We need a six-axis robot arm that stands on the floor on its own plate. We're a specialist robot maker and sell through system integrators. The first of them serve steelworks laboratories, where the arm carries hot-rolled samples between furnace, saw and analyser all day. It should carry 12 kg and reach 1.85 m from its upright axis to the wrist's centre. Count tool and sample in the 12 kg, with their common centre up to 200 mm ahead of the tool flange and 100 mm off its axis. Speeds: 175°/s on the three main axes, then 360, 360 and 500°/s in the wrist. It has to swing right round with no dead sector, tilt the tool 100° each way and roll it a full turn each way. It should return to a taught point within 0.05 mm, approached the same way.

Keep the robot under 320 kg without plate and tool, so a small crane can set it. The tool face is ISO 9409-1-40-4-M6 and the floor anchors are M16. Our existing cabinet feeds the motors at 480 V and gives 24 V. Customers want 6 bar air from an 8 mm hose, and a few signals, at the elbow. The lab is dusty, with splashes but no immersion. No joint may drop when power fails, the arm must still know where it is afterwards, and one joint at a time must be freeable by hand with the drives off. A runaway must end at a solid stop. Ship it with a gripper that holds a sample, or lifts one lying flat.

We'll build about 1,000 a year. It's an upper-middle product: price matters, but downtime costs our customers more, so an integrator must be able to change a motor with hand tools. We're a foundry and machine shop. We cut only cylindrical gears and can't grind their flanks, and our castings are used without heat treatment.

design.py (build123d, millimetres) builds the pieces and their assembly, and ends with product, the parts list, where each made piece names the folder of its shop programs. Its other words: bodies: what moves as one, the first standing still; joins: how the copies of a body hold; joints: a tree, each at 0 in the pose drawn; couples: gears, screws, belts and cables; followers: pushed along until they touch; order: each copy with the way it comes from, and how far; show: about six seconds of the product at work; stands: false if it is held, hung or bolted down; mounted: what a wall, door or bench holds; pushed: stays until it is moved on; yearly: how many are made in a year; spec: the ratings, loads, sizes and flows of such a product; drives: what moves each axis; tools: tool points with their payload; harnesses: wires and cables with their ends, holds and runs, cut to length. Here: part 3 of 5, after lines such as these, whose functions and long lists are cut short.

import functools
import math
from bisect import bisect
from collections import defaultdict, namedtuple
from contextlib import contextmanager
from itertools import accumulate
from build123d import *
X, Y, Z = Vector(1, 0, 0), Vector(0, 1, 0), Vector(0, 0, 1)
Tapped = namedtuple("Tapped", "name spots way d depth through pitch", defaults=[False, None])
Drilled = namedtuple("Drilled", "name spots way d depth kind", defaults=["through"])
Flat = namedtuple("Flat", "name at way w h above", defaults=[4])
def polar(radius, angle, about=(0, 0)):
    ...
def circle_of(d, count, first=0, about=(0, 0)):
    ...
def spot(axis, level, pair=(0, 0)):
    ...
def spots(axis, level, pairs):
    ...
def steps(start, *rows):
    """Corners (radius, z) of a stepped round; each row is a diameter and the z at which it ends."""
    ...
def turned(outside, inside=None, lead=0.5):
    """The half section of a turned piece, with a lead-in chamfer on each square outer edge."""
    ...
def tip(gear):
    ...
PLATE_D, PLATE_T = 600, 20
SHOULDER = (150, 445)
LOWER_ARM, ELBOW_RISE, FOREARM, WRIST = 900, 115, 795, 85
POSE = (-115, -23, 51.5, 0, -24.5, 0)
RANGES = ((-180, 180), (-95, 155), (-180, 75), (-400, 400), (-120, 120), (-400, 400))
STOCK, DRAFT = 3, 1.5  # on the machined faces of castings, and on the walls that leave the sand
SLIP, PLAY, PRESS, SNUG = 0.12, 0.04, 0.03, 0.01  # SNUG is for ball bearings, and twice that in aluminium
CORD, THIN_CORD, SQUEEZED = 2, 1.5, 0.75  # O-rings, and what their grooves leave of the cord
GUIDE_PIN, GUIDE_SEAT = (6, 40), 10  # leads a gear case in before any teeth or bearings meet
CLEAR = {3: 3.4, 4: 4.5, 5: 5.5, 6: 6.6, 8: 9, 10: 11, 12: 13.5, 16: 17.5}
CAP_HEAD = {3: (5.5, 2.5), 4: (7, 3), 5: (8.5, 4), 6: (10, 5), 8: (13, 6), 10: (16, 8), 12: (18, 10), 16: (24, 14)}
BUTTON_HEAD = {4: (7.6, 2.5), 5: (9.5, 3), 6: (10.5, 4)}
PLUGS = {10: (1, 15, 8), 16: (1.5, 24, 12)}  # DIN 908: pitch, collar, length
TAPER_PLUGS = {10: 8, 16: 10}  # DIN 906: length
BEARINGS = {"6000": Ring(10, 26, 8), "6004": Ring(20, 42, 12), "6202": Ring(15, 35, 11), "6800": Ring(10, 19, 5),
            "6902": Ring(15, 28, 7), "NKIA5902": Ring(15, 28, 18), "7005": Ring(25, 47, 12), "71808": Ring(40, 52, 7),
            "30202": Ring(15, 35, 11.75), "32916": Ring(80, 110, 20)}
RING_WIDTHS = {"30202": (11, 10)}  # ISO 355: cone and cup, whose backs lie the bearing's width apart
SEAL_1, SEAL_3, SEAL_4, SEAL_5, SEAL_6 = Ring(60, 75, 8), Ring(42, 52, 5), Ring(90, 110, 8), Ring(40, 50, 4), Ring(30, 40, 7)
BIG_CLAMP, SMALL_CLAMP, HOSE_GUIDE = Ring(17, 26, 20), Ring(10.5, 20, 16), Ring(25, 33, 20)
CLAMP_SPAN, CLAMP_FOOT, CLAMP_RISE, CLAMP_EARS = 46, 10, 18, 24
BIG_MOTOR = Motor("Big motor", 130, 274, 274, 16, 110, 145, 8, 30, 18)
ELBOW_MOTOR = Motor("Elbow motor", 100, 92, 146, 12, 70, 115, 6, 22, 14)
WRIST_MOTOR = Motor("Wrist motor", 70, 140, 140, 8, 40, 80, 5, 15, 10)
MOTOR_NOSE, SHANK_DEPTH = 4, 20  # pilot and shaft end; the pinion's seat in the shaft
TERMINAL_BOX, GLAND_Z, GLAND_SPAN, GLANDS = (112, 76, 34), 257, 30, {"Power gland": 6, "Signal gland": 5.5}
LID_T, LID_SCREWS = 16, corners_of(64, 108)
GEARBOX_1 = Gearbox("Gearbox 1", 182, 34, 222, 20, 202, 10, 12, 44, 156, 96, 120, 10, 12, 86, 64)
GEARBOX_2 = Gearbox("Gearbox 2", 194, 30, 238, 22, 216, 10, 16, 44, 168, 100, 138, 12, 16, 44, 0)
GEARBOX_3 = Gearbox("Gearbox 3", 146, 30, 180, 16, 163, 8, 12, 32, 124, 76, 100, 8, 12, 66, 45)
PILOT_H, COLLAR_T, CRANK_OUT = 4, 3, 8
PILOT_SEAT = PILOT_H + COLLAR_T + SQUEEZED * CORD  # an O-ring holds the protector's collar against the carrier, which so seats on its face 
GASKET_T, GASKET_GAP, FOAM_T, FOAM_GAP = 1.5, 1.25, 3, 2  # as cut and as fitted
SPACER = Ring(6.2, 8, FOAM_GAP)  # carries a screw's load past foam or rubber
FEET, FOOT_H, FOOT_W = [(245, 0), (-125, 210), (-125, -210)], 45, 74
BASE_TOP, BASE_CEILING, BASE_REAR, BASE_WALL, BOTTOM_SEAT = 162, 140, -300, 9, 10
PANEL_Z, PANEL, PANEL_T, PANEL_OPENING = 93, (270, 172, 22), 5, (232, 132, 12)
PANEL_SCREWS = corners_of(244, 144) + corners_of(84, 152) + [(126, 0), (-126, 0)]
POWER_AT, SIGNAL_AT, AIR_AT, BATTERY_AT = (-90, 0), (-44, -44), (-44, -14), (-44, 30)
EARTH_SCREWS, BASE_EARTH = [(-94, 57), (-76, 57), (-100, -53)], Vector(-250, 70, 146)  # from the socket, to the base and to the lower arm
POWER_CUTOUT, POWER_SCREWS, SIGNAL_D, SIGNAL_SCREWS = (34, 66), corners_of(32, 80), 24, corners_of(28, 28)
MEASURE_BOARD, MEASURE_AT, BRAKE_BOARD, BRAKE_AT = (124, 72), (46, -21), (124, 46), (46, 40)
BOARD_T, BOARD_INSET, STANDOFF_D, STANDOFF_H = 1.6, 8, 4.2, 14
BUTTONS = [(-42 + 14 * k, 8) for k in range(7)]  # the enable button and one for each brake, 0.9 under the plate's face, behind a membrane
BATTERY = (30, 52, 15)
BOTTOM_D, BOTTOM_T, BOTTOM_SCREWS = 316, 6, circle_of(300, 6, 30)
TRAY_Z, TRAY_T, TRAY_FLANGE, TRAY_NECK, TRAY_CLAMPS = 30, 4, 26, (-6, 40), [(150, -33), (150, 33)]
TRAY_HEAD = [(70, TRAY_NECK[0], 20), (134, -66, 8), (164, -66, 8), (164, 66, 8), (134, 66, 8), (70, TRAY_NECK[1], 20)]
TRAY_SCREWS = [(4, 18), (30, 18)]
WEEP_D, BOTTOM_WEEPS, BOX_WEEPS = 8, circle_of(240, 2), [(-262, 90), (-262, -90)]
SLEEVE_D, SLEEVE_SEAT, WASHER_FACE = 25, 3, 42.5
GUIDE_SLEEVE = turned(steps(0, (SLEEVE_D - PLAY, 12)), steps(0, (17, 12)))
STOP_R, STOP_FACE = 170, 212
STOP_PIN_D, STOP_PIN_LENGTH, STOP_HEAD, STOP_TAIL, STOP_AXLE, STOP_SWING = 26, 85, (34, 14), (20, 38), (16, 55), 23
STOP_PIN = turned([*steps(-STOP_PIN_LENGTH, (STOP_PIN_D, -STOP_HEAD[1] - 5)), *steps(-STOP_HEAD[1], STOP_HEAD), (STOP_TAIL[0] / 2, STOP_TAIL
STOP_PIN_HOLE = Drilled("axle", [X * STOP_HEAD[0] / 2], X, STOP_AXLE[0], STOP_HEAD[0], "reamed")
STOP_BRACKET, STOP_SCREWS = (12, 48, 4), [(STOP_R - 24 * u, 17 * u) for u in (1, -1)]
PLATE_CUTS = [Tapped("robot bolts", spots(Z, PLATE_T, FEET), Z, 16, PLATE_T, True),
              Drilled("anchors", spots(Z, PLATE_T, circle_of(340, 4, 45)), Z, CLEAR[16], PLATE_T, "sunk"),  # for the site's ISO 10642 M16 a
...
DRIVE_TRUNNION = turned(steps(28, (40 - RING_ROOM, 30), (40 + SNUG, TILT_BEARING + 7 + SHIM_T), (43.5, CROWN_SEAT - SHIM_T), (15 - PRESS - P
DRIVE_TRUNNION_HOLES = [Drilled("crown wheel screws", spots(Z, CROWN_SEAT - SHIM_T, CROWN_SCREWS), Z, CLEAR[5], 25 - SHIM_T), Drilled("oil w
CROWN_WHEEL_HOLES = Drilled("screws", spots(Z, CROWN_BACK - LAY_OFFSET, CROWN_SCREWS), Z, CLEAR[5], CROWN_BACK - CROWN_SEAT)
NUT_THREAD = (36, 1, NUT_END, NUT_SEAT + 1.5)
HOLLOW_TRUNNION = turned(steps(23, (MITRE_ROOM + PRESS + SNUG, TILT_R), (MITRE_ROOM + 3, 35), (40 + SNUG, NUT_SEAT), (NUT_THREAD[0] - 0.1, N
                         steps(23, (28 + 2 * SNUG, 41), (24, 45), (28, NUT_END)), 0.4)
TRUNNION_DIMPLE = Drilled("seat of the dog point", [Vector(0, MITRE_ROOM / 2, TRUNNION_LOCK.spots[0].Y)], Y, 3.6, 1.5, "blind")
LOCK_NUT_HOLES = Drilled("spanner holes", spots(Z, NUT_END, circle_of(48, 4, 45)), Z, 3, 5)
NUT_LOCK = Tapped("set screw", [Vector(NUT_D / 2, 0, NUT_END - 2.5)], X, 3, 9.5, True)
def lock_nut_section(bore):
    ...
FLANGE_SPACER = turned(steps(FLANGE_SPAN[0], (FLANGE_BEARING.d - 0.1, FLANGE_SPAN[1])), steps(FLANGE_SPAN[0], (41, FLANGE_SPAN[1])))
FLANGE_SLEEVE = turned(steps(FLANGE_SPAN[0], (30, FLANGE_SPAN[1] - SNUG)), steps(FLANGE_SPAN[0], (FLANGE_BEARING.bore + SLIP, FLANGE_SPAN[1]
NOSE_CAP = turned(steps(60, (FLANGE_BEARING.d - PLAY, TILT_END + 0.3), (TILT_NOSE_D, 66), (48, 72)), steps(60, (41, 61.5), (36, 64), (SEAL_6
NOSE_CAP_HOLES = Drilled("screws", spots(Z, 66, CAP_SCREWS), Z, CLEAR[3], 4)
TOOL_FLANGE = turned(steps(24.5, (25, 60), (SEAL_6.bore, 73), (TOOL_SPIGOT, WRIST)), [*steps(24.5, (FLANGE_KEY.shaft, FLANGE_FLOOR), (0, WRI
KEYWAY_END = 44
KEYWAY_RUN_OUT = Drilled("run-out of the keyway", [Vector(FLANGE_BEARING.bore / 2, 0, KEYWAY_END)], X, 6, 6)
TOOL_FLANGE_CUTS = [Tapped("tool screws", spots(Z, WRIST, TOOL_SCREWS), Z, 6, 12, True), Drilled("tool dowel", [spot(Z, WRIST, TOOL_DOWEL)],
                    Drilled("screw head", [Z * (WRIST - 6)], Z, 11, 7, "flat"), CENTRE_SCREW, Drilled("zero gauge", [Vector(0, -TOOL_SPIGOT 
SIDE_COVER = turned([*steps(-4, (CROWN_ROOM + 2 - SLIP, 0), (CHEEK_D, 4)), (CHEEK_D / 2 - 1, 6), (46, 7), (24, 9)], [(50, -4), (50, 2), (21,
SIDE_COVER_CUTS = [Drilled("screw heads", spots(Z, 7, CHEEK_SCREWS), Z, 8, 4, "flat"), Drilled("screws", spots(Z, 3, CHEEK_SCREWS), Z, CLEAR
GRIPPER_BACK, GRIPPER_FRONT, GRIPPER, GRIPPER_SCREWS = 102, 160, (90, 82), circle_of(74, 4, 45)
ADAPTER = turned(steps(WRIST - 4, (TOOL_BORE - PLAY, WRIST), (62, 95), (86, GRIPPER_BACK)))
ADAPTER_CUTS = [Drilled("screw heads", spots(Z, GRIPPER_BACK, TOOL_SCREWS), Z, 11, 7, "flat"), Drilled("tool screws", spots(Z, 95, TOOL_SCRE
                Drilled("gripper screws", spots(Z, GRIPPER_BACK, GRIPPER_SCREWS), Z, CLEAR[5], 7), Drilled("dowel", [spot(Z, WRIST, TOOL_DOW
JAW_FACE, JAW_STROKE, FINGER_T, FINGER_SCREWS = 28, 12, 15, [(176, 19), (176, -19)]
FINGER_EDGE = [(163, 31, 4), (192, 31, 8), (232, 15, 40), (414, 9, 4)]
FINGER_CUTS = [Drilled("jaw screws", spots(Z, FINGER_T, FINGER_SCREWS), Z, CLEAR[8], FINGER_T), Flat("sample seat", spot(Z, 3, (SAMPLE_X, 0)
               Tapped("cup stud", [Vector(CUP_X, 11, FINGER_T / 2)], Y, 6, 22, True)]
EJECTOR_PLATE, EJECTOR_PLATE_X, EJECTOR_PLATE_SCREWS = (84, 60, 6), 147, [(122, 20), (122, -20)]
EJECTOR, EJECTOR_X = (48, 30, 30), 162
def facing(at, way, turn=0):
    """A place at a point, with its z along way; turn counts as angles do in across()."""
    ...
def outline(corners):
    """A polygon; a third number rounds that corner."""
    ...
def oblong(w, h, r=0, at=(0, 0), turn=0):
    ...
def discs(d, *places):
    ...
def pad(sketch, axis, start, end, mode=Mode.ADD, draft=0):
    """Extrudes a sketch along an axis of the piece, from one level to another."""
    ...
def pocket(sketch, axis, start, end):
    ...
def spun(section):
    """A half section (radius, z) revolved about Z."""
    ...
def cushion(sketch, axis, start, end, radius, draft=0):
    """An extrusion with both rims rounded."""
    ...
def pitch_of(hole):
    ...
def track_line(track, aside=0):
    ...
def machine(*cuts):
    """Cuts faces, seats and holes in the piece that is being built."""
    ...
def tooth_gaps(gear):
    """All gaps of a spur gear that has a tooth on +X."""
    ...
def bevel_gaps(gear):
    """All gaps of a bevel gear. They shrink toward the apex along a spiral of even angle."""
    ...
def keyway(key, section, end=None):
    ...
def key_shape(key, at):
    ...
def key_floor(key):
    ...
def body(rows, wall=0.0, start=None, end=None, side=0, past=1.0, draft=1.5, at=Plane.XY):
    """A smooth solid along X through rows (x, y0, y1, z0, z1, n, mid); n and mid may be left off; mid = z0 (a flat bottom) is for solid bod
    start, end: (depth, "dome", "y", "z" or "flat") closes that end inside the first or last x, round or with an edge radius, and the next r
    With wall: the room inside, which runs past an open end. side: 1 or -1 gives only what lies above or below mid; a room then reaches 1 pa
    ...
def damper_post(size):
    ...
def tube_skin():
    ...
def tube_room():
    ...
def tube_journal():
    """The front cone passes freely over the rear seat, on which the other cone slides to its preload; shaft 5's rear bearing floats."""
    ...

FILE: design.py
def make_tube():
    with BuildPart() as chips:
        pad(discs(142), Z, TUBE_START - 2 * STOCK, TUBE_COLLAR)
        add(spun(tube_journal()), mode=Mode.SUBTRACT)
    with BuildPart() as tube:
        add(tube_skin())
        add(tube_room(), mode=Mode.SUBTRACT)
        add(facing((0, 0, 0), X, 180) * chips.part, mode=Mode.SUBTRACT)
        machine(*TUBE_CUTS)
    return tube.part


@functools.cache
def wrist_casting():
    swing = RANGES[4][1] + 2
    with BuildPart() as slot:
        pad(outline([(0, 0), polar(150, swing), (150, 150), (150, -150), polar(150, -swing)]), Y, -FORK, FORK)
        with Locations(*[Rot(0, 90 + side * swing, 0) for side in (1, -1)]):
            Cylinder(FORK - 0.5, 150, align=(Align.CENTER, Align.CENTER, Align.MIN))
        pad(discs(2 * TILT_R + 4), Y, -FORK, FORK)
    with BuildPart() as wrist:
        add(body(WRIST_ROWS, end=(WRIST_ROWS[-1][0], "y"), draft=0))
        pad(discs(CHEEK_D), Y, -CHEEK - STOCK, CHEEK + STOCK)
        add(slot.part, mode=Mode.SUBTRACT)
        boss = TILT_BEARING + 7 + STOCK
        room = spun([(0, 20), (22, 20), (22, boss), (32, boss, 2), (33, 39, 2), (CROWN_ROOM / 2, 39, 2), (CROWN_ROOM / 2, 70), (0, 70)])
        add([facing((0, 0, 0), way) * room for way in (Y, -Y)], mode=Mode.SUBTRACT)
        pocket(discs(PINION_CORE, (LAY_OFFSET, 0), (-LAY_OFFSET, 0)), X, WRIST_BACK - STOCK, -42)
    return wrist.part


def make_wrist_housing():
    with BuildPart() as wrist:
        add(wrist_casting())
        machine(*WRIST_CUTS)
    return wrist.part


@functools.cache
def tilt_casting():
    with BuildPart() as tilt:
        add(cushion(discs(2 * TILT_R), Y, -TILT_R + 0.5, TILT_R - 0.5, 2))
        pad(discs(56), Y, -TILT_R - STOCK, TILT_R + STOCK)
        pad(discs(TILT_NOSE_D), X, 0, TILT_END + STOCK)
        pocket(discs(33), X, 0, TILT_END + STOCK)
        pocket(discs(32), Y, -17, TILT_R + STOCK)
    return tilt.part


def make_tilt_body():
    with BuildPart() as tilt:
        add(tilt_casting())
        machine(*TILT_CUTS)
    return tilt.part


def motor_outline(motor, grow=0):
    """A square with its corners fluted for the screws."""
    half, flute = motor.size / 2 + grow, polar(motor.circle / 2, 45)[0] - CAP_HEAD[motor.screw][0] / 2 - 1 + grow
    r = motor.size / 30
    quarter = [(half, flute - r, r), (flute + r / 2, flute + r / 2 - 1, 2 * r), (flute - r, half, r)]
    return outline([(*polar(math.hypot(u, v), math.degrees(math.atan2(v, u)) + 90 * k), radius) for k in range(4) for u, v, radius in quarter])


LID_CUTS = [Flat("joint face", spot(Z, 0), -Z, 140, 140), Drilled("screw heads", spots(Z, LID_T, LID_SCREWS), Z, 10, 6, "flat"),
            Drilled("screws", spots(Z, LID_T - 6, LID_SCREWS), Z, CLEAR[5], LID_T - 6)]


@functools.cache
def lid_casting():
    with BuildPart() as lid:
        pad(motor_outline(BIG_MOTOR), Z, -STOCK, LID_T, draft=1.5)
        fillet(lid.faces().sort_by(Axis.Z)[-1].edges(), 3)
        pad(oblong(*TERMINAL_BOX[:2], 10), Z, -STOCK, LID_T - 6, Mode.SUBTRACT, 3)
        fillet(lid.edges(Select.LAST).group_by(Axis.Z)[-1], 4)
    return lid.part


def make_motor_cover():
    with BuildPart() as lid:
        add(lid_casting())
        machine(*LID_CUTS)
    return lid.part


# ================================================================ turned pieces and gears
def round_piece(section, *cuts, gear=None, bevel=None, hub_key=None, keyway_end=None, shaft_key=None):
    with BuildPart() as piece:
        revolve(Plane.XZ * outline(section), Axis.Z)
        machine(*cuts)
        if hub_key:
            keyway(hub_key, section, keyway_end)
        if shaft_key:
            pocket(key_shape(shaft_key, shaft_key.at), X, key_floor(shaft_key), shaft_key.shaft)
        if gear:
            pocket(tooth_gaps(gear), Z, gear.start, gear.end)
        if bevel:
            add(bevel_gaps(bevel), mode=Mode.SUBTRACT)
    return piece.part


def make_guide_sleeve():
    return round_piece(GUIDE_SLEEVE)


def make_stop_pin():
    return round_piece(STOP_PIN, STOP_PIN_HOLE)


def make_stop_buffer():
    return round_piece(STOP_BUFFER)


def make_elbow_buffer():
    return round_piece(ELBOW_BUFFER_SECTION)


def make_protector_1():
    return round_piece(PROTECTOR_1)


def make_protector_3():
    return round_piece(PROTECTOR_3)


def make_centre_wheel_1():
    return round_piece(centre_wheel_section(GEARBOX_1, WHEEL_1), crank_screws(GEARBOX_1), gear=WHEEL_1)


def make_centre_wheel_3():
    return round_piece(centre_wheel_section(GEARBOX_3, WHEEL_3), crank_screws(GEARBOX_3), gear=WHEEL_3)


def make_idler():
    return round_piece(IDLER_SECTION, gear=IDLER)


def make_idler_axle():
    return round_piece(IDLER_AXLE)


def make_pinion_1():
    return round_piece(pinion_section(BIG_MOTOR, PINION_1), gear=PINION_1)


def make_pinion_2():
    return round_piece(pinion_section(BIG_MOTOR, PINION_2), gear=PINION_2)


def make_pinion_3():
    return round_piece(pinion_section(ELBOW_MOTOR, PINION_3), gear=PINION_3)


def make_pinion_4():
    return round_piece(pinion_section(WRIST_MOTOR, PINION_4), gear=PINION_4)


def make_pinion_5():
    return round_piece(pinion_section(WRIST_MOTOR, PINION_5), gear=PINION_5)


def make_pinion_6():
    return round_piece(pinion_section(WRIST_MOTOR, PINION_6), gear=PINION_6)


def make_layshaft():
    return round_piece(LAYSHAFT, gear=LAY_PINION, shaft_key=LAY_KEY)


def make_wheel_4():
    return round_piece(WHEEL_4_SECTION, gear=WHEEL_4, hub_key=LAY_KEY)


def make_tube_wheel():
    return round_piece(TUBE_WHEEL_SECTION, TUBE_WHEEL_HOLES, gear=TUBE_WHEEL)


def make_wheel_5():
    return round_piece(WHEEL_5_SECTION, gear=WHEEL_5, hub_key=KEY_5)


def make_wheel_6():
    return round_piece(WHEEL_6_SECTION, gear=WHEEL_6, hub_key=KEY_6)


def make_shaft_5():
    return round_piece(SHAFT_5, shaft_key=KEY_5)


def make_shaft_6():
    return round_piece(SHAFT_6, shaft_key=KEY_6)


def make_shaft_pinion_5():
    return round_piece(SUN_5_SECTION, gear=SUN_5)


def make_shaft_pinion_6():
    return round_piece(SUN_6_SECTION, gear=SUN_6)


def make_wrist_spur():
    return round_piece(spur_section(SPUR_5), gear=SPUR_5, hub_key=SPUR_KEY)


def make_large_wrist_spur():
    return round_piece(spur_section(SPUR_6), gear=SPUR_6, hub_key=SPUR_KEY)


def make_pinion_sleeve():
    return round_piece(PINION_SLEEVE)


def make_pinion_spacer():
    return round_piece(PINION_SPACER)


def make_drive_trunnion():
    return round_piece(DRIVE_TRUNNION, *DRIVE_TRUNNION_HOLES)


def make_hollow_trunnion():
    return round_piece(HOLLOW_TRUNNION, TRUNNION_DIMPLE)


def make_lock_nut():
    return round_piece(lock_nut_section(NUT_THREAD[0]), LOCK_NUT_HOLES, NUT_LOCK)


def make_flange_sleeve():
    return round_piece(FLANGE_SLEEVE)

def make_flange_spacer():
    return round_piece(FLANGE_SPACER)


def make_nose_cap():
    return round_piece(NOSE_CAP, NOSE_CAP_HOLES)


def make_tool_flange():
    return round_piece(TOOL_FLANGE, *TOOL_FLANGE_CUTS, KEYWAY_RUN_OUT, hub_key=FLANGE_KEY, keyway_end=KEYWAY_END)


def make_side_cover():
    return round_piece(SIDE_COVER, *SIDE_COVER_CUTS)


def make_adapter():
    return round_piece(ADAPTER, *ADAPTER_CUTS)


# ================================================================ plates, gaskets, dampers and boards
def about(centre, pairs):
    return [(centre[0] + u, centre[1] + v) for u, v in pairs]


def board_screws(size):
    return [(u * (size[0] - BOARD_INSET) / 2, v * (size[1] - BOARD_INSET) / 2) for u in (-1, 0, 1) for v in (-1, 1)]


def plate(sketch, thickness, *openings, cuts=()):
    with BuildPart() as piece:
        pad(sketch, Z, 0, thickness)
        for opening in openings:
            pocket(opening, Z, 0, thickness)
        machine(*cuts)
    return piece.part


BOARD_POSTS = about(MEASURE_AT, board_screws(MEASURE_BOARD)) + about(BRAKE_AT, board_screws(BRAKE_BOARD))
STRAP_POSTS = [(u * (BATTERY[0] + STANDOFF_D + 0.8) / 2, v * (BATTERY[1] + STANDOFF_D + 0.8) / 2) for u, v in ((1, 0), (0, 1), (-1, 0), (0, -1))]
SOCKET_HOLES = Tapped("socket screws", spots(Z, 0, about(POWER_AT, POWER_SCREWS) + about(SIGNAL_AT, SIGNAL_SCREWS)), -Z, 4, PANEL_T, True)
EARTH_HOLES = Tapped("earth screws", spots(Z, PANEL_T, EARTH_SCREWS), Z, 5, PANEL_T, True)
PANEL_CUTS = [SOCKET_HOLES, EARTH_HOLES, Tapped("air inlet", [spot(Z, 0, AIR_AT)], -Z, 12, PANEL_T, True, 1),
              Drilled("standoffs", spots(Z, 0, BOARD_POSTS + about(BATTERY_AT, STRAP_POSTS)), -Z, STANDOFF_D, PANEL_T)]
TRAY_HOLES = [Tapped("plate screws", spots(X, 0, TRAY_SCREWS), -X, 5, TRAY_T, True),
              Tapped("clamp screws", spots(Z, TRAY_T, [(x, y + v * CLAMP_SPAN / 2) for x, y in TRAY_CLAMPS for v in (-1, 1)]), Z, 6, TRAY_T, True)]
ARM_CLAMP_HOLES = Tapped("clamp screws", spots(Z, 0, [(u * CLAMP_SPAN / 2, 0) for u in (-1, 1)]), -Z, 6, CABLE_COVER_T, True)
EJECTOR_SCREWS = [(EJECTOR_X + u * 16, 0) for u in (-1, 1)]
EJECTOR_HOLES = Tapped("ejector screws", spots(Z, EJECTOR_PLATE[2], EJECTOR_SCREWS), Z, 4, EJECTOR_PLATE[2], True)
BOX_SCREWS, VALVE_SCREWS = [(-51, 0), (0, -51)], [(-20, 10), (12, -10)]
FITTING_HOLES = [Tapped("box and valve screws", spots(Z, 0, about(at, pairs)), -Z, 4, VALVE_PLATE_T, True) for at, pairs in ((BOX_AT, BOX_SCREWS), (VALVE_AT, VALVE_SCREWS))]


def make_floor_plate():
    return plate(discs(PLATE_D), PLATE_T, cuts=PLATE_CUTS)


def make_bottom_plate():
    return plate(discs(BOTTOM_D), BOTTOM_T, discs(CLEAR[6], *BOTTOM_SCREWS), discs(WEEP_D, *BOTTOM_WEEPS))


def tray_outline(start):
    return outline([(start, TRAY_NECK[0]), *TRAY_HEAD, (start, TRAY_NECK[1])])


def make_harness_tray():
    with BuildPart() as tray:
        pad(tray_outline(3 * TRAY_T), Z, 0, TRAY_T)
        pad(outline([(0, 0, 2 * TRAY_T), (3 * TRAY_T, 0), (3 * TRAY_T, TRAY_T), (TRAY_T, TRAY_T, TRAY_T), (TRAY_T, TRAY_FLANGE), (0, TRAY_FLANGE)]), Y, *TRAY_NECK)
        machine(*TRAY_HOLES)
    return tray.part


def make_connector_plate():
    return plate(oblong(*PANEL), PANEL_T, discs(CLEAR[6], *PANEL_SCREWS), oblong(*POWER_CUTOUT, 3, POWER_AT), discs(SIGNAL_D + 0.5, SIGNAL_AT),
                 discs(9, *about(BRAKE_AT, BUTTONS)), discs(CLEAR[5], *about((0, TRAY_Z - PANEL_Z), TRAY_SCREWS)), cuts=PANEL_CUTS)


def make_base_gasket():
    return plate(oblong(*PANEL), GASKET_T, discs(CLEAR[6], *PANEL_SCREWS), oblong(*PANEL_OPENING))


def make_button_membrane():
    return plate(oblong(102, 17, 4, (0, BUTTONS[0][1])), 0.5)


def make_battery_pad():
    return plate(oblong(*BATTERY[:2], 4), FOAM_T)


def make_box_gasket():
    return plate(discs(34), FOAM_T, discs(18))


def make_battery_strap():
    return plate(oblong(BATTERY[0] + 17, BATTERY[1] + 17, 18), 2, discs(CLEAR[3], *STRAP_POSTS))


def make_stop_bracket():
    return plate(oblong(*STOP_BRACKET[:2], 3), STOP_BRACKET[2], discs(CLEAR[6], (0, STOP_SCREWS[0][1])))


def make_shoulder_cover():
    """One of two halves, which close round the grommet once the harness is laid."""
    other_half = oblong(LOWER_HUB.cover + SLIT, 2 * LOWER_HUB.cover, 0, (-LOWER_HUB.cover / 2, 0))
    return plate(discs(LOWER_HUB.cover), HUB_COVER_T, discs(CLEAR[5], *circle_of(LOWER_HUB.cover - 14, 6)), discs(GROMMET.d), other_half)


def make_elbow_cover():
    return plate(discs(UPPER_HUB.cover), HUB_COVER_T, discs(CLEAR[5], *circle_of(UPPER_HUB.cover - 14, 6)))


def make_cable_cover():
    return plate(oblong(*CABLE_COVER), CABLE_COVER_T, discs(CLEAR[6], *CABLE_COVER_SCREWS), cuts=[ARM_CLAMP_HOLES])


def make_motor_gasket():
    return plate(motor_outline(BIG_MOTOR), GASKET_T, oblong(*TERMINAL_BOX[:2], 10), discs(CLEAR[5], *LID_SCREWS))


def make_bearing_retainer():
    return plate(oblong(109, 55, 27), RETAINER_T, discs(PINION_ROOM, (LAY_OFFSET, 0), (-LAY_OFFSET, 0)), discs(16), discs(CLEAR[4], *RETAINER_SCREWS),
                 *(oblong(6, 16, 2.9, (y, z + math.copysign(5, z))) for y, z in (*OIL_WAYS, FILLER_WAY)))


def make_valve_plate():
    return plate(outline(VALVE_PLATE), VALVE_PLATE_T, discs(CLEAR[6], *VALVE_PLATE_SCREWS), discs(21, BOX_NOSE), cuts=FITTING_HOLES)


def make_ejector_plate():
    return plate(oblong(*EJECTOR_PLATE[:2], 4, (EJECTOR_PLATE_X, 0)), EJECTOR_PLATE[2], discs(CLEAR[5], *EJECTOR_PLATE_SCREWS), cuts=[EJECTOR_HOLES])


def finger_outline():
    return outline([(x, -z, r) for x, z, r in FINGER_EDGE] + FINGER_EDGE[::-1])


def make_finger():
    return plate(finger_outline(), FINGER_T, cuts=FINGER_CUTS)


def damper(size):
    with BuildPart() as block:
        pad(oblong(*size[:2], 6), Z, 0, size[2], draft=0.6)
        fillet(block.faces().sort_by(Axis.Z)[-1].edges(), 3)
        with Locations(*spots(Z, size[2], damper_screws((0, 0)))):
            CounterBoreHole(SPACER.d / 2, 6, DAMPER_ROOF - SPACER.width)
        add(damper_post(size), mode=Mode.SUBTRACT)
    return block.part


def make_shoulder_damper():
    return damper(SHOULDER_DAMPER)


def make_elbow_damper():
    return damper(ELBOW_DAMPER)


def make_deck_collar():
    """Slit to go round the finished harnesses; it is 2 over its seat, which shuts the slits."""
    flange, thickness, depth = DECK_COLLAR
    with BuildPart() as collar:
        pad(discs(flange), Z, 0, thickness, draft=2)
        pad(discs(DECK_HOLE + 2), Z, thickness, thickness + depth, draft=2)
        for size, (x, y) in zip((BIG_CLAMP, SMALL_CLAMP), COLLAR_WAYS):
            pad(discs(size.bore, (x, y)), Z, 0, thickness + depth, Mode.SUBTRACT, -1)
            pad(oblong(0.6, flange / 2, 0, (x, y + math.copysign(flange / 4, y))), Z, 0, thickness + depth, Mode.SUBTRACT, -1)
    return collar.part


def make_measurement_board():
    return plate(oblong(*MEASURE_BOARD), BOARD_T, discs(3.2, *board_screws(MEASURE_BOARD)))


def make_brake_board():
    return plate(oblong(*BRAKE_BOARD), BOARD_T, discs(3.2, *board_screws(BRAKE_BOARD)))


# ================================================================ bought parts
def hexagon(flats):
    return outline(circle_of(flats / math.cos(math.radians(30)), 6))


def sleeve(bore, d, start, end):
    return spun(turned(steps(start, (d, end)), steps(start, (bore, end)), 0))


def screw(d, length, button=False):
    (head, key), height = (BUTTON_HEAD[d], 0.55 * d) if button else (CAP_HEAD[d], d)
    crown = [(head / 2, 0.08 * d), (0.45 * head, 0.22 * d), (0.21 * head + 0.2, height)] if button else [(head / 2, 0.9 * d), (0.45 * head, d)]
    with BuildPart() as piece:
        add(spun([(0, -length), (d / 2 - 0.4, -length), (d / 2, 0.4 - length), (d / 2, 0), (head / 2, 0), *crown, (0, height)]))
        pocket(hexagon(key), Z, 0.45 * height, height)
    return piece.part


def set_screw(d, length, dog=0):
    with BuildPart() as piece:
        add(spun(turned(steps(-length, *[(0.7 * d, dog - length)] * bool(dog), (d, 0)))))
        pocket(hexagon(d / 2), Z, -min(d / 2, 5), 0)
    return piece.part


def oil_plug(d):
    _, collar, length = PLUGS[d]
    with BuildPart() as piece:
        add(spun(turned(steps(-length, (d, 0), (collar, 3)))))
        pocket(hexagon(d / 2), Z, -2, 3)
    return piece.part


def dowel(d, length):
    return spun(turned(steps(0, (d, length)), lead=0.6))


def parallel_key(key):
    with BuildPart() as piece:
        pad(key_shape(key, 0), X, 0, key.width)
    return piece.part


def bearing_rings(name):
    size = BEARINGS[name]
    race = round(size.bore + 0.32 * (size.d - size.bore), 1)
    inner, outer = RING_WIDTHS.get(name, (size.width, size.width))
    return sleeve(size.bore, race, 0, inner), sleeve(race + PLAY, size.d, size.width - outer, size.width)


def bevel_pinion():
    return round_piece(BEVEL_PINION_SECTION, PINION_THREAD, bevel=BEVEL_PINION, shaft_key=SPUR_KEY)


def crown_wheel():
    return round_piece(CROWN_SECTION, CROWN_WHEEL_HOLES, bevel=CROWN, hub_key=CROWN_KEY)


def mitre_gear():
    return round_piece(MITRE_SECTION, MITRE_THREAD, bevel=MITRE, shaft_key=CROWN_KEY)


def flange_mitre_gear():
    return round_piece(FLANGE_MITRE_SECTION, MITRE_THREAD, bevel=FLANGE_MITRE, shaft_key=FLANGE_KEY)


def lip_seal(size):
    a, b, w = size.bore / 2, size.d / 2, size.width
    wall = min(1.5, 0.3 * (b - a))
    return spun([(a + 0.4 * wall, 0), (b, 0), (b, w), (b - wall, w), (b - wall, wall), (a + 1.3 * wall, wall), (a + wall, w - 0.5), (a, w - 0.5), (a, w - 1.5)])


def o_ring(bore, cord):
    with BuildPart() as piece:
        Torus((bore + cord) / 2, cord / 2)
    return piece.part


def nose_ring():
    line = track_line(NOSE_SEAL)
    with BuildPart() as piece:
        sweep(Plane(line @ 0, z_dir=line % 0) * discs(CORD), line)
    return piece.part


def clamp_half(size, start, end):
    """The saddle or the cap of a split clamp."""
    with BuildPart() as piece:
        pad(oblong(CLAMP_SPAN + 14, size.width, 4), Z, 0, CLAMP_EARS)
        pad(discs(size.d, (0, CLAMP_RISE)), Y, -size.width / 2, size.width / 2)
        pocket(discs(size.bore, (0, CLAMP_RISE)), Y, -size.width, size.width)
        pocket(discs(CLEAR[6], (CLAMP_SPAN / 2, 0), (-CLAMP_SPAN / 2, 0)), Z, 0, CLAMP_EARS)
        pad(oblong(2 * CLAMP_SPAN, 2 * size.width), Z, start, end, Mode.INTERSECT)
    return piece.part


def hose_guide(size):
    with BuildPart() as piece:
        pad(oblong(CLAMP_SPAN + 14, size.width, 4), Z, 0, CLAMP_FOOT)
        pad(oblong(size.d, CLAMP_RISE + size.d / 2, size.d / 2 - 1, (0, CLAMP_RISE / 2 + size.d / 4)), Y, -size.width / 2, size.width / 2)
        pocket(discs(size.bore, (0, CLAMP_RISE)), Y, -size.width, size.width)
        pocket(discs(CLEAR[6], (CLAMP_SPAN / 2, 0), (-CLAMP_SPAN / 2, 0)), Z, 0, CLAMP_FOOT)
    return piece.part


def slit_ring(section):
    with BuildPart() as piece:
        add(spun(section))
        Box(max(section)[0] + 1, SLIT, 4 * GROMMET.width, align=(Align.MIN, Align.CENTER, Align.CENTER), mode=Mode.SUBTRACT)
    return piece.part


def grommet():
    return slit_ring(turned(steps(-5, (GROMMET.d + 3, 0), (GROMMET.d, HUB_COVER_T), (GROMMET.d + 8, GROMMET.width - 5)), steps(-5, (GROMMET.bore, GROMMET.width - 5)), 1.5))


def elbow_grommet():
    """It guards the protector's edge and leaves the harness free to twist."""
    return slit_ring(turned(steps(0, (SEAL_3.bore - 4, 8)), steps(0, (30, 8)), 1))


def motor_inside(motor):
    """Diameter, start and end of front bearing, magnets, rear bearing, brake and resolver, behind the flange face."""
    run, width = motor.length - TERMINAL_BOX[2] * (motor is BIG_MOTOR), motor.shaft // 2
    level = lambda share: -round(share * run)
    return [(2 * motor.shaft, -4 - width, -4), (round(0.55 * motor.size), level(0.55), -22), (2 * motor.shaft, level(0.58) - width, level(0.58)),
            (round(0.68 * motor.size), level(0.83), level(0.69)), (round(0.5 * motor.size), level(0.94), level(0.85))]


def motor_sockets(motor):
    """Mouths of the power and the resolver socket, and the way out of them."""
    if motor is BIG_MOTOR:
        return [Vector(-16, v * GLAND_SPAN / 2, -GLAND_Z) for v in (1, -1)], X
    if motor is ELBOW_MOTOR:
        return [Vector(u * 12, -motor.size / 2 - 4, -24) for u in (1, -1)], -Y
    return [Vector(u * 11, 0, -motor.length - 4) for u in (1, -1)], -Z


def stator(motor):
    mouths, out = motor_sockets(motor)
    with BuildPart() as piece:
        pad(oblong(motor.size, motor.size, motor.size / 8), Z, -motor.flange, 0)
        pad(motor_outline(motor), Z, -motor.body, -motor.flange)
        with BuildSketch() as joint:
            add(oblong(2 * motor.size, 2 * motor.size))
            add(motor_outline(motor, -1.5), mode=Mode.SUBTRACT)
        pocket(joint.sketch, Z, -round(0.78 * motor.body), -2.5 * motor.flange)
        pad(discs(0.8 * motor.size), Z, -motor.length, -motor.flange)
        add(spun(turned(steps(0, (motor.pilot - PLAY, 0.5), (motor.pilot - 3, 3), (motor.pilot - PLAY, MOTOR_NOSE)), lead=0)))
        pocket(discs(CLEAR[motor.screw], *circle_of(motor.circle, 4, 45)), Z, -motor.flange, 0)
        pocket(discs(motor.shaft + 1), Z, motor_inside(motor)[-1][1] - 1, MOTOR_NOSE)
        for k, (d, start, end) in enumerate(motor_inside(motor)):
            gap = 0.5 * (k == 1)
            pocket(discs(d + 2 * gap), Z, start - gap, end + gap)
        if motor is BIG_MOTOR:
            pocket(oblong(*TERMINAL_BOX[:2], 10), Z, -motor.length, TERMINAL_BOX[2] - motor.length)
            pad(oblong(14, 52, 1, (mouths[0].X - 7, 0)), Z, -GLAND_Z - 8, TERMINAL_BOX[2] - motor.length)
            machine(*BIG_MOTOR_THREADS)
        else:
            for mouth in mouths:
                extrude(facing(mouth, -out) * oblong(18, 18, 1), 5)
    return piece.part


BIG_MOTOR_THREADS = [Tapped("cover screws", spots(Z, -BIG_MOTOR.length, LID_SCREWS), -Z, 5, 12),
                     Tapped("glands", spots(X, BIG_MOTOR.size / 2, [(v * GLAND_SPAN / 2, -GLAND_Z) for v in (1, -1)]), X, 16, 9, True, 1.5)]


def rotor(motor):
    (d, start, end), tail = motor_inside(motor)[1], motor_inside(motor)[-1][1]
    with BuildPart() as piece:
        add(spun(turned(steps(tail, (motor.shaft, start), (d, end), (motor.shaft, MOTOR_NOSE)))))
        pocket(discs(motor.shank), Z, MOTOR_NOSE - SHANK_DEPTH, MOTOR_NOSE)
    return piece.part


def motor_ring(motor, k):
    d, start, end = motor_inside(motor)[k]
    return sleeve(motor.shaft + (PLAY if k == 0 else 1), d, 0, end - start)


def main_bearings(box):
    return [8 - box.face, box.spigot - 15]


def main_bearing(box):
    return sleeve(box.carrier + PLAY, box.carrier + 12, 0, 12)


def gearbox_case(box):
    with BuildPart() as piece:
        add(spun(turned(steps(4 - box.face, (box.d, -box.flange), (box.rim, 0), (box.d - PLAY, 4), (box.d - 3, 6.5), (box.d - PLAY, box.spigot)),
                        steps(4 - box.face, (box.carrier + 1, box.spigot)), 0.3)))
        for z in main_bearings(box):
            pocket(discs(box.carrier + 12), Z, z, z + 12)
        pocket(discs(CLEAR[box.screw], *circle_of(box.circle, box.count)), Z, -box.flange, 0)
    return piece.part


def carrier_threads(box):
    return Tapped("link screws", spots(Z, -box.face, circle_of(box.out_circle, box.out_count)), -Z, box.out_screw, 1.6 * box.out_screw, True)


def crank_threads(box):
    return Tapped("wheel screws", spots(Z, box.spigot + CRANK_OUT, circle_of((box.crank + box.hollow) / 2, 6)), Z, 5, 12)


def gearbox_carrier(box):
    back = -box.face - PILOT_H
    bore = steps(back, (box.hollow, 7 - box.face), (box.crank + PLAY, 14), (box.crank + 7, 20), (box.crank + PLAY, box.spigot))
    with BuildPart() as piece:
        add(spun(turned(steps(back, (box.pilot - PLAY, -box.face), (box.carrier, -12), (box.crank + 18, 12), (box.carrier, box.spigot)), bore)))
        machine(carrier_threads(box))
        if box is GEARBOX_1:
            pocket(discs(5, (DRAIN_PORT.X, DRAIN_PORT.Y)), Z, -box.face, -12)
            pocket(discs(6, (DOWEL_SEAT.X, DOWEL_SEAT.Y)), Z, -box.face, 9 - box.face)
    return piece.part


def gearbox_disc(box):
    with BuildPart() as piece:
        pad(discs(box.carrier), Z, 0, 11.5)
        pocket(discs(box.crank + 18), Z, 0, 12)
        pocket(discs(10, *circle_of(box.carrier + 5, 26)), Z, 0, 12)
    return piece.part


def gearbox_crank(box):
    top = box.spigot + CRANK_OUT * bool(box.hollow)
    with BuildPart() as piece:
        add(spun(turned(steps(8 - box.face, (box.crank - PLAY, 14.1), (box.crank + 6, 19.9), (box.crank - PLAY, top)), steps(8 - box.face, (box.hollow, top)))))
        if box.hollow:
            machine(crank_threads(box))
        else:
            with BuildSketch() as spline:
                add(discs(tip(PINION_2) + 0.2))
                add(tooth_gaps(PINION_2._replace(shift=0.1)), mode=Mode.SUBTRACT)
                add(discs(PINION_2.module * (PINION_2.teeth - 1.2)))
            pocket(spline.sketch, Z, -8, top)
    return piece.part


def power_socket():
    with BuildPart() as piece:
        pad(oblong(44, 92, 4), Z, -4, 0)
        pad(oblong(POWER_CUTOUT[0] - 1, POWER_CUTOUT[1] - 1, 3), Z, -22, 12)
        pocket(discs(CLEAR[4], *POWER_SCREWS), Z, -4, 0)
    return piece.part


def power_plug():
    with BuildPart() as piece:
        add(cushion(oblong(44, 76, 7), Z, -84, -10, 4))
        pocket(oblong(POWER_CUTOUT[0] - 1, POWER_CUTOUT[1] - 1, 3), Z, -22, 0)
        pad(discs(30), Z, -100, -80)
    return piece.part


def signal_socket():
    with BuildPart() as piece:
        pad(oblong(37, 37, 4), Z, -4, 0)
        pad(discs(SIGNAL_D - 1), Z, -20, 12)
        pocket(discs(CLEAR[4], *SIGNAL_SCREWS), Z, -4, 0)
    return piece.part


def signal_plug():
    return spun([(0, -72), (8, -72), (13, -60), (13, -30), (14, -30), (14, -10), ((SIGNAL_D - 1) / 2, -10), ((SIGNAL_D - 1) / 2, -20), (0, -20)])


def bulkhead_fitting():
    with BuildPart() as piece:
        add(sleeve(6, 12, -16, 14))
        pad(hexagon(15), Z, -5, 0)
        pocket(discs(6), Z, -5, 0)
    return piece.part


def elbow_fitting():
    with BuildPart() as piece:
        add(spun(turned(steps(-6, (8, 0), (12, 17)))))
        pad(discs(11, (0, 11)), X, 0, 16)
        pocket(discs(4), Z, -6, 12)
        pocket(discs(5, (0, 11)), X, 0, 16)
    return piece.part


def gland(bore):
    with BuildPart() as piece:
        add(spun([(0, -8), (8, -8), (8, 6), (9, 6), (9, 14), (7, 17), (0, 17)]))
        pad(hexagon(19), Z, 0, 4)
        pocket(discs(bore), Z, -8, 17)
    return piece.part


def junction_box():
    with BuildPart() as piece:
        pad(oblong(*JUNCTION_BOX[:2], 8), Z, 0, -JUNCTION_BOX[2], draft=2)
        fillet(piece.faces().sort_by(Axis.Z)[0].edges(), 3)
        pad(discs(20, *BOX_SCREWS), Z, -4, 0)
        pocket(discs(CLEAR[4], *BOX_SCREWS), Z, -4, 0)
        pad(discs(18, (BOX_NOSE[0] - BOX_AT[0], BOX_NOSE[1] - BOX_AT[1])), Z, 0, 14)
    return piece.part


def valve():
    with BuildPart() as piece:
        add(cushion(oblong(*VALVE[:2], 3), Z, -VALVE[2], 0, 1.5))
        pad(discs(12, (20, -12), (4, -12), (-10, -12)), Y, -VALVE[1] / 2 - 6, VALVE[1] / 2 + 6)
        pocket(discs(4, (-10, -12)), Y, -VALVE[1], VALVE[1])
        pocket(discs(CLEAR[4], *VALVE_SCREWS), Z, -VALVE[2], 0)
    return piece.part


GRIPPER_THREADS = [Tapped("adapter screws", spots(X, GRIPPER_BACK, GRIPPER_SCREWS), -X, 5, 11), Tapped("plate screws", spots(Z, GRIPPER[1] / 2, EJECTOR_PLATE_SCREWS), Z, 5, 9),
                   Tapped("ports", spots(Y, GRIPPER[0] / 2, [(124, 33), (138, 33)]), Y, 8, 7, False, 1),
                   Tapped("clamp screws", spots(Y, GRIPPER[0] / 2, [(131 + u * CLAMP_SPAN / 2, -32) for u in (-1, 1)]), Y, 6, 8)]


def gripper_body():
    with BuildPart() as piece:
        pad(oblong(*GRIPPER, 3), X, GRIPPER_BACK, GRIPPER_FRONT)
        pocket(oblong(2 * (JAW_FACE + JAW_STROKE), 30 + 2 * PLAY), X, GRIPPER_FRONT - 16 - PLAY, GRIPPER_FRONT - 6 + PLAY)
        pocket(oblong(2 * (JAW_FACE + JAW_STROKE), 18 + 2 * PLAY), X, GRIPPER_FRONT - 7, GRIPPER_FRONT)
        machine(*GRIPPER_THREADS)
    return piece.part


JAW_THREADS = Tapped("finger screws", spots(Y, JAW_FACE, FINGER_SCREWS), Y, 8, 16, True)


def gripper_jaw():
    with BuildPart() as piece:
        pad(outline([(JAW_FACE, -15), (JAW_FACE, 15), (-11.5, 15), (-11.5, 0.5), (12, 0.5), (12, -15)]), X, GRIPPER_FRONT - 16, GRIPPER_FRONT - 6)
        pad(oblong(16, 18, 0, (JAW_FACE - 8, 0)), X, GRIPPER_FRONT - 6, GRIPPER_FRONT + 1)
        pad(oblong(16, 60, 2, (JAW_FACE - 8, 0)), X, GRIPPER_FRONT + 1, GRIPPER_FRONT + 28)
        machine(JAW_THREADS)
    return piece.part


def ejector():
    with BuildPart() as piece:
        add(cushion(oblong(*EJECTOR[:2], 3, (EJECTOR_X, 0)), Z, 0, EJECTOR[2], 2))
        add(cushion(discs(20, (0, 21)), X, EJECTOR_X - 62, EJECTOR_X - 20, 3))
        pocket(discs(CLEAR[4], *EJECTOR_SCREWS), Z, 0, EJECTOR[2])
    return piece.part


def cup_holder():
    with BuildPart() as piece:
        add(spun(turned(steps(-10, (6, 0), (14, 8), (26, 38), (10, 48)))))
        pad(hexagon(26.5), Z, 12, 24)
    return piece.part


def suction_cup():
    return spun([(4.85, 38), (14, 38), (14, 48), (11, 52), (14, 56), (11, 60), (14, 64), (12, 67), (15, 72), (13, 72), (9, 66), (9, 52), (4.85, 48)])


# ================================================================ the links as they stand
FRAME = Pos(0, 0, PLATE_T) * Rot(0, 0, 180)
BASE = FRAME * Rot(0, 0, -POSE[0])
ARM = FRAME * Pos(SHOULDER[0], 0, SHOULDER[1]) * Rot(0, POSE[1], 0)
HOUSING = ARM * Pos(0, 0, LOWER_ARM) * Rot(0, POSE[2], 0)
TUBE = HOUSING * Pos(0, 0, ELBOW_RISE) * Rot(POSE[3], 0, 0)
FORK_AT = TUBE * Pos(FOREARM, 0, 0)
TILT = FORK_AT * Rot(0, POSE[4], 0)
TOOL = TILT * Rot(POSE[5], 0, 0)

PLACES, BODIES, BOUGHT, JOINS, JOINTS, COUPLES, BENCHES = defaultdict(list), defaultdict(list, base=[]), {}, [], [], [], [[]]


def point(link, at):
    return [round(v, 4) for v in (link * Pos(at)).position]


def heading(link, way):
    return [round(v, 7) for v in (link * Pos(way)).position - link.position]


def copies(piece, body, *places, **bought):
    """Places copies of a piece on a body and gives their names."""
    names = [f"{piece}-{len(PLACES[piece]) + k + 1}" for k in range(len(places))]
    PLACES[piece] += places
    BODIES[body] += names
    if bought:
        BOUGHT[piece] = bought
    return names


def put(names, link=None, way=None, travel=60, into=None, **how):
    """A step of the assembly; "into" names what the copies are pressed into or onto."""
    BENCHES[-1].append({"put": names, **({"from": heading(link, way), "travel": travel} if link else {}), **how})
    JOINS.extend([name, into[0], "press"] for name in names if into)
    return names


def stick(names, link, way, onto):
    """A step for a self-adhesive piece."""
    JOINS.append([put(names, link, way, 30)[0], onto[0], "glue"])


@contextmanager
def bench(name):
    """What is built aside, to be put in as one."""
    BENCHES.append([])
    yield ["@" + name]
    done = BENCHES.pop()
    BENCHES[-1].append({"group": name, "steps": done})


def threads(*cuts):
    return [{"male": False, "d": c.d, "pitch": pitch_of(c), "from": list(at), "to": list(at - c.way * c.depth)} for c in cuts for at in c.spots]


def stud(d, pitch, start, end):
    return [{"male": True, "d": d, "pitch": pitch, "from": [0, 0, start], "to": [0, 0, end]}]


def screw_in(link, body, holes, d, length, grip=0, button=False, singly=False, well=0, aside=None):
    """Cap screws are class 12.9, tightened to that class's torque in iron and steel, and to that of 8.8 in aluminium, whose as-cast
    threads then bear 2.2 times the preload at gearbox 3 and the nose, and 1.3 times at the motors.
    All but the earth screws go in with thread locker; those have toothed washers, on bare metal."""
    places = [link * facing(at + holes.way * grip, holes.way) for at in holes.spots]
    names = copies(f"{'Button screw' if button else 'Screw'} M{d}x{length}", body, *places, bought=f"{'ISO7380' if button else 'ISO4762'} M{d}x{length}",
                   finish="blackened steel" if d > 8 else "zinc steel")
    for batch in [[name] for name in names] if singly else [names]:
        if aside:
            put(batch, path=[heading(link, holes.way * (length + well + 2)), aside])
        else:
            put(batch, link, holes.way, length + well + 2)
    return names


def plug_in(link, body, holes):
    pitch, _, length = PLUGS[holes.d]
    for at in holes.spots:
        put(copies(f"Oil plug M{holes.d}", body, link * facing(at, holes.way), bought=f"magnetic screw plug DIN 908 M{holes.d}x{pitch} with captive seal",
                   material="steel", finish="blackened steel", threads=stud(holes.d, pitch, 0, -length)), link, holes.way, 25)


def taper_plug_in(link, body, hole):
    put(copies(f"Taper plug M{hole.d}", body, link * Plane(hole.spots[0], z_dir=hole.way).location, bought=f"taper screw plug DIN 906 M{hole.d}x{hole.pitch}",
               material="steel", finish=PAINT, threads=stud(hole.d, hole.pitch, 0, -TAPER_PLUGS[hole.d])), link, hole.way, 15)


def guide_pins_in(link, body, level, places, way, seat):
    put(copies("Guide pin", body, *[link * facing(at - way * GUIDE_SEAT, way) for at in spots(X, level, places)], bought="ISO2338 {}x{}".format(*GUIDE_PIN)), link, way, 20, seat)


def seal_in(size, body, place, link, way, seat, travel=40):
    # The seal's rubber rim is 0.2 over its seat and its lip 1 under the shaft: drawn as fitted
    name = f"{size.bore}x{size.d}x{size.width}"
    put(copies(f"Lip seal {name}", body, place, bought=f"radial shaft seal {name}", material="rubber NBR", finish="black rubber"), link, way, travel, seat)


def o_ring_on(bore, body, place, cord=CORD, travel=40):
    put(copies(f"O-ring {bore}x{cord}", body, place, bought=f"ORING {bore}x{cord}"), place, Z, travel)


def spacers_in(link, body, holes):
    put(copies("Spacer", body, *[link * facing(at, holes.way) for at in holes.spots], bought="spacer sleeve {}x{}x{}".format(*SPACER), material="steel", finish="zinc steel"), link, holes.way, 15)


def protector_in(box, body, place):
    with bench(f"protector {box.name[-1]}") as group:
        put(copies(f"Protector {box.name[-1]}", body, place))
        o_ring_on(box.hollow - 3, body, place * Pos(0, 0, 7.8), travel=130)
    put(group, place, -Z, 140)


def collar_ring_in(box, body, link, face, way):
    o_ring_on(box.pilot - 2 * CORD, body, link * facing(face - way * (PILOT_SEAT - SQUEEZED * CORD / 2), way))


def bearing_in(name, place, inner, outer, way, travel=40):
    """inner and outer: the body and the copy that each ring sits on."""
    kind = {"3": "taper roller", "7": "angular-contact ball", "N": "needle roller and angular-contact ball"}.get(name[0])
    unit = {"bought": f"{kind} bearing {name}", "material": "steel", "finish": "steel"} if kind else {"bought": f"BEARING {name}"}
    rings = copies(f"Bearing {name} inner", inner[0], place, **unit) + copies(f"Bearing {name} outer", outer[0], place, **unit)
    JOINS.extend([[rings[0], inner[1], "press"], [rings[1], outer[1], "press"]])
    put(rings, place, way, travel)


def key_in(key, body, place, shaft):
    put(copies(f"Key {key.width}x{key.length}", body, place * Pos(key_floor(key), 0, key.at), bought=f"parallel key DIN 6885 A {key.width}x{key.width}x{key.length}",
               material="steel", finish="steel"), place, X, 10, shaft)


def bevel_set(member, gear, *holes):
    """What is bought as one member of a matched pair."""
    teeth = ":".join(map(str, sorted((gear.teeth, gear.mate))))
    return {"bought": f"{member} of a matched spiral bevel gear set {teeth}, module {gear.module}, case-hardened to 60 HRC, lapped, with ground seats",
            "material": "steel", "finish": "steel", "threads": threads(*holes)}


def clamp_screws(level):
    return Drilled("", spots(Z, level, [(u * CLAMP_SPAN / 2, 0) for u in (-1, 1)]), Z, 0, 0)


def clamp_on(size, body, place, aside=None):
    """Closes a split clamp round a harness that is already laid."""
    piece = "Harness clamp" if size is BIG_CLAMP else "Small clamp"
    saddle, cap = (put(copies(name, body, place, bought=f"{half} of a rubber-lined split cable clamp {size.bore}", material="PA6", finish="grey plastic"), place, Z, 20)
                   for name, half in ((piece, "saddle"), (piece + " cap", "cap")))
    screw_in(place, body, clamp_screws(CLAMP_EARS), 6, 30, singly=True, well=2 * CLAMP_RISE - CLAMP_EARS if aside else 0, aside=aside)
    return {"by": saddle[0], "at": point(place, Z * CLAMP_RISE), "along": heading(place, Y), "after": cap[0]}


def hinge(name, on, moves, link, at, axis, number=None):
    limits = {"range": [end - POSE[number - 1] for end in RANGES[number - 1]]} if number else {}
    JOINTS.append({"name": name, "type": "hinge", "on": on, "moves": moves, "at": point(link, at), "axis": heading(link, axis), **limits})

def couple(follows, drive, ratio, between, **words):
    COUPLES.append({"follows": follows, "drive": drive, "ratio": ratio, "between": between, **words})


def meshing(turn, driver, follower, bearing):
    """How far a gear is turned that meshes, at that bearing, with one turned by turn."""
    return bearing + 180 + (180 + (bearing - turn) * driver.teeth) / follower.teeth


MOTOR_AT = {}


def motor_in(number, motor, link, body, at, way, turn, pinion_turn, holes):
    """Fits the pinion to a motor and the motor to its link."""
    place, spin, moving = link * facing(at, way, turn), link * facing(at, way, pinion_turn), f"rotor {number}"
    rating, grams = {BIG_MOTOR: ("4.9 kW 10.5 Nm", (9200, 2900, 200, 1100, 350)), ELBOW_MOTOR: ("1.5 kW 3.2 Nm", (3500, 1100, 70, 450, 160)),
                     WRIST_MOTOR: ("0.6 kW 1.3 Nm", (1500, 480, 30, 200, 80))}[motor]
    unit = lambda k, finish: {"bought": f"three-phase servo motor 480 V {rating} 4500 rpm with holding brake and resolver", "material": "steel", "finish": finish, "grams": grams[k]}
    inside = [place * Pos(0, 0, start) for _, start, _ in motor_inside(motor)]
    with bench(f"motor {number}") as group:
        parts = put(copies(f"{motor.name} stator", body, place, **unit(0, PAINT if motor is BIG_MOTOR else "black paint"), threads=threads(*BIG_MOTOR_THREADS) * (motor is BIG_MOTOR))
                    + copies(f"{motor.name} rotor", moving, spin, **unit(1, "steel")) + copies(f"{motor.name} bearing", body, inside[0], inside[2], **unit(2, "steel"))
                    + copies(f"{motor.name} brake", body, inside[3], **unit(3, "blackened steel")) + copies(f"{motor.name} resolver", body, inside[4], **unit(4, "copper")))
        # The motor's maker shrinks the pinion into the bare shaft, before the bearings go on; motor and pinion are one spare part.
        put(copies(f"Pinion {number}", moving, spin), place, Z, 30, parts[1:])
        o_ring_on(motor.pilot - 3, body, place * Pos(0, 0, 1.75))
    put(group, place, -Z, 62)
    screw_in(link, body, holes, motor.screw, {8: 25, 6: 20, 5: 16}[motor.screw], motor.flange)
    hinge(moving, body, moving, link, at, Vector(*map(abs, way)))
    MOTOR_AT[number] = (motor, place, parts[:2])


def gearbox_unit(box, link, at, way, turn, case_body, carrier_body, crank_body, ratio, grams):
    place = link * facing(at, way)
    name = f"cycloidal reducer {box.rim} mm, ratio {ratio}, with roller main bearings"
    unit = lambda k: {"bought": name, "material": "steel", "finish": "steel" if k else PAINT, "grams": grams[k]}
    parts = put(copies(f"{box.name} case", case_body, link * facing(at, way, turn), **unit(0))
                + copies(f"{box.name} carrier", carrier_body, link * facing(at, way, CARRIER_TURN[box]), **unit(1), threads=threads(carrier_threads(box)))
                + copies(f"{box.name} crank", crank_body, place, **unit(2), threads=threads(crank_threads(box)) * bool(box.hollow))
                + copies(f"{box.name} disc", carrier_body, place * Pos(0, 0, -12), place * Pos(0, 0, 0.5) * Rot(0, 0, 7), **unit(3))
                + copies(f"{box.name} main bearing", case_body, *[place * Pos(0, 0, z) for z in main_bearings(box)], **unit(4)))
    o_ring_on(box.d - 3, case_body, place * Pos(0, 0, 5.25))
    if box.hollow:
        seat = place * Pos(0, 0, box.spigot + CRANK_OUT)
        put(copies(f"Centre wheel {box.name[-1]}", crank_body, seat), seat, Z, 30)
        screw_in(seat, crank_body, crank_screws(box), 5, 16)
    return parts


PAINT = "#d9dadf paint"
CARRIER_TURN = {GEARBOX_1: -POSE[0], GEARBOX_2: -POSE[1], GEARBOX_3: POSE[2]}
ORIGIN = Vector()

hinge("axis 1", "base", "frame", FRAME, Z * SEAT_1, Z, 1)
hinge("axis 2", "frame", "lower arm", ARM, Y * SEAT_2, Y, 2)
hinge("axis 3", "lower arm", "housing", HOUSING, Y * SEAT_3, Y, 3)
hinge("axis 4", "housing", "tube", TUBE, X * FRONT_BEARING, X, 4)
hinge("axis 5", "tube", "tilt", TILT, ORIGIN, Y, 5)
hinge("axis 6", "tilt", "tool", TOOL, X * TILT_END, X, 6)

# ---------------------------------------------------------------- base, frame and axis 1
put(copies("Floor plate", "base", BASE * Pos(0, 0, -PLATE_T)))
put(copies("Guide sleeve", "base", *[BASE * Pos(*at, -SLEEVE_SEAT) for at in FEET[1:]]), BASE, Z)
with bench("foot") as foot:
    base = put(copies("Base", "base", BASE))
    put(copies("Dowel", "base", BASE * Pos(DOWEL_SEAT - Z * 9), bought="ISO2338 6x16"), BASE, Z, 20, base)
    o_ring_on(9.5, "base", BASE * Pos(DRAIN_PORT - Z * 0.6), THIN_CORD)
    collar_ring_in(GEARBOX_1, "base", BASE, Z * BASE_TOP, Z)
    taper_plug_in(BASE, "base", BASE_PLUG)
    put(copies("Blanking screw", "base", *[BASE * Pos(at) for at in EXTRA_STOP_HOLES.spots], bought="ISO4026 M10x10", finish=PAINT), BASE, Z, 15)
    with bench("turret") as turret:
        frame = put(copies("Frame", "frame", FRAME))
        seal_in(SEAL_1, "frame", FRAME * facing(Z * (GEAR_ROOF + SEAL_1.width + 1), -Z), FRAME, -Z, frame, 130)
        with bench("gearbox 1") as group:
            gearbox_unit(GEARBOX_1, FRAME, Z * SEAT_1, Z, GEARBOX_1_TURN, "frame", "base", "crank 1", 27, (5200, 5600, 1400, 950, 250))
        put(group, FRAME, -Z, 120)
        screw_in(FRAME, "frame", CASE_1_HOLES, 10, 35, GEARBOX_1.flange)
        protector_in(GEARBOX_1, "base", FRAME * Pos(0, 0, BASE_TOP - PILOT_H - COLLAR_T))
        pivot = FRAME * Pos(STOP_R, 0, STOP_FACE + STOP_AXLE[0] / 2 + 0.05)
        with bench("stop pin") as group:
            pin = put(copies("Stop pin", "stop pin", pivot))
            put(copies("Stop axle", "stop pin", pivot * facing(X * -STOP_AXLE[1] / 2, X), bought="hardened dowel pin ISO 8734 {}m6x{}".format(*STOP_AXLE),
                       material="steel", finish="steel"), FRAME, X, 50, pin)
        put(group, FRAME, -Z, 60)
        put(copies("Stop bracket", "frame", *[FRAME * Pos(x, 0, STOP_FACE - STOP_BRACKET[2]) * Rot(0, 0, 180 * (y < 0)) for x, y in STOP_SCREWS]), FRAME, -Z, 70)
        screw_in(FRAME, "frame", STOP_HOLES, 6, 16, STOP_BRACKET[2])
    put(turret, FRAME, Z, 80)
    screw_in(BASE, "base", CARRIER_1_HOLES, 10, 35)
    put(copies("Bottom plate", "base", BASE * Pos(0, 0, BOTTOM_SEAT - BOTTOM_T)), BASE, -Z)
    screw_in(BASE, "base", BOTTOM_HOLES, 6, 12, BOTTOM_T, True)
put(foot, BASE, Z)
for at in FOOT_HOLES.spots:
    put(copies("Foot washer", "base", BASE * Pos(at), bought="ISO7089 M16"), BASE, Z, 30)
screw_in(BASE, "base", FOOT_HOLES, 16, 65, 3, singly=True)

IDLER_TURN = meshing(0, WHEEL_1, IDLER, MOTOR_1_ANGLE)
place = FRAME * facing(spot(Z, IDLER_Z, IDLER_AT), Z, IDLER_TURN)
with bench("idler") as group:
    put(copies("Idler", "idler", place))
    bearing_in("6202", place, ("frame", "Idler axle-1"), ("idler", "Idler-1"), -Z)
put(group, path=[heading(FRAME, Z * 2), heading(FRAME, Vector(polar(30, MOTOR_1_ANGLE))), heading(FRAME, Z * 60)])
put(copies("Idler axle", "frame", place), place, Z)
screw_in(place, "frame", Drilled("", [Z * 15], Z, 0, 0), 8, 35)
motor_in(1, BIG_MOTOR, FRAME, "frame", spot(Z, MOTOR_1_FACE, MOTOR_1_AT), -Z, 90, meshing(IDLER_TURN, IDLER, PINION_1, MOTOR_1_ANGLE), MOTOR_1_HOLES)
hinge("crank 1", "frame", "crank 1", FRAME, Z * SEAT_1, Z)
hinge("idler", "frame", "idler", place, ORIGIN, Z)
JOINTS.append({"name": "stop pin", "type": "hinge", "on": "frame", "moves": "stop pin", "at": point(pivot, ORIGIN), "axis": heading(FRAME, X), "range": [-STOP_SWING, STOP_SWING]})
couple("crank 1", "axis 1", -27, ["Gearbox 1 crank-1", "Gearbox 1 carrier-1"], unit=True)
couple("idler", "crank 1", -WHEEL_1.teeth / IDLER.teeth, ["Idler-1", "Centre wheel 1-1"])
couple("rotor 1", "idler", -IDLER.teeth / PINION_1.teeth, ["Pinion 1-1", "Idler-1"])

# ---------------------------------------------------------------- axis 2 and the lower arm
with bench("gearbox 2") as group:
    gearbox_unit(GEARBOX_2, FRAME, spot(Y, SEAT_2, SHOULDER), Y, 0, "frame", "lower arm", "rotor 2", 145, (6800, 10400, 700, 1500, 270))
put(group, FRAME, -Y, 80)
screw_in(FRAME, "frame", CASE_2_HOLES, 10, 40, GEARBOX_2.flange)
motor_in(2, BIG_MOTOR, FRAME, "frame", spot(Y, MOTOR_2_FACE, SHOULDER), -Y, 180, 0, MOTOR_2_HOLES)
couple("rotor 2", "axis 2", 145, ["Gearbox 2 crank-1", "Gearbox 2 carrier-1"], unit=True)
for holes in FRAME_PLUGS:
    plug_in(FRAME, "frame", holes)
taper_plug_in(FRAME, "frame", DECK_PLUG)
for place in BUFFERS:
    put(copies("Stop buffer", "frame", FRAME * place), FRAME * place, Z, 20, frame)
with bench("lower arm") as group:
    arm = put(copies("Lower arm", "lower arm", ARM))
    put(copies("Blanking plug", "lower arm", *[ARM * facing(at + Y, Y) for at in TOOLING_HOLES[1].spots + GAUGE_WAY.spots], bought="push-in blanking plug 9", material="rubber EPDM", finish=PAINT), ARM, -Y, 20, arm)
    collar_ring_in(GEARBOX_3, "lower arm", ARM, spot(Y, UPPER_HUB.face, ELBOW), Y)
    for (size, way, face, at), holes in zip(DAMPERS, DAMPER_HOLES):
        put(copies("Shoulder damper" if size is SHOULDER_DAMPER else "Elbow damper", "lower arm", ARM * facing(spot(way, face, at), way)), ARM, way, 30)
        spacers_in(ARM, "lower arm", holes)
        screw_in(ARM, "lower arm", holes, 6, 12, SPACER.width, True)
put(group, ARM, -Y, 80)
screw_in(ARM, "lower arm", hub_screws(LOWER_HUB), 12, 40)

# ---------------------------------------------------------------- the upper arm: axes 3 and 4, and the shafts of 5 and 6
ALONG = TUBE * facing(ORIGIN, X)
BEVEL_RATIO, CROSS_TURN = CROWN.teeth / BEVEL_PINION.teeth, 180 / MITRE.teeth
PINION_TURN = {-1: 180 - BEVEL_RATIO * POSE[4], 1: BEVEL_RATIO * (POSE[4] - CROSS_TURN)}
LAY_TURN = meshing(0, TUBE_WHEEL, LAY_PINION, LAY_ANGLE)
LAY = HOUSING * facing(spot(X, 0, LAY_AT), X, LAY_TURN)
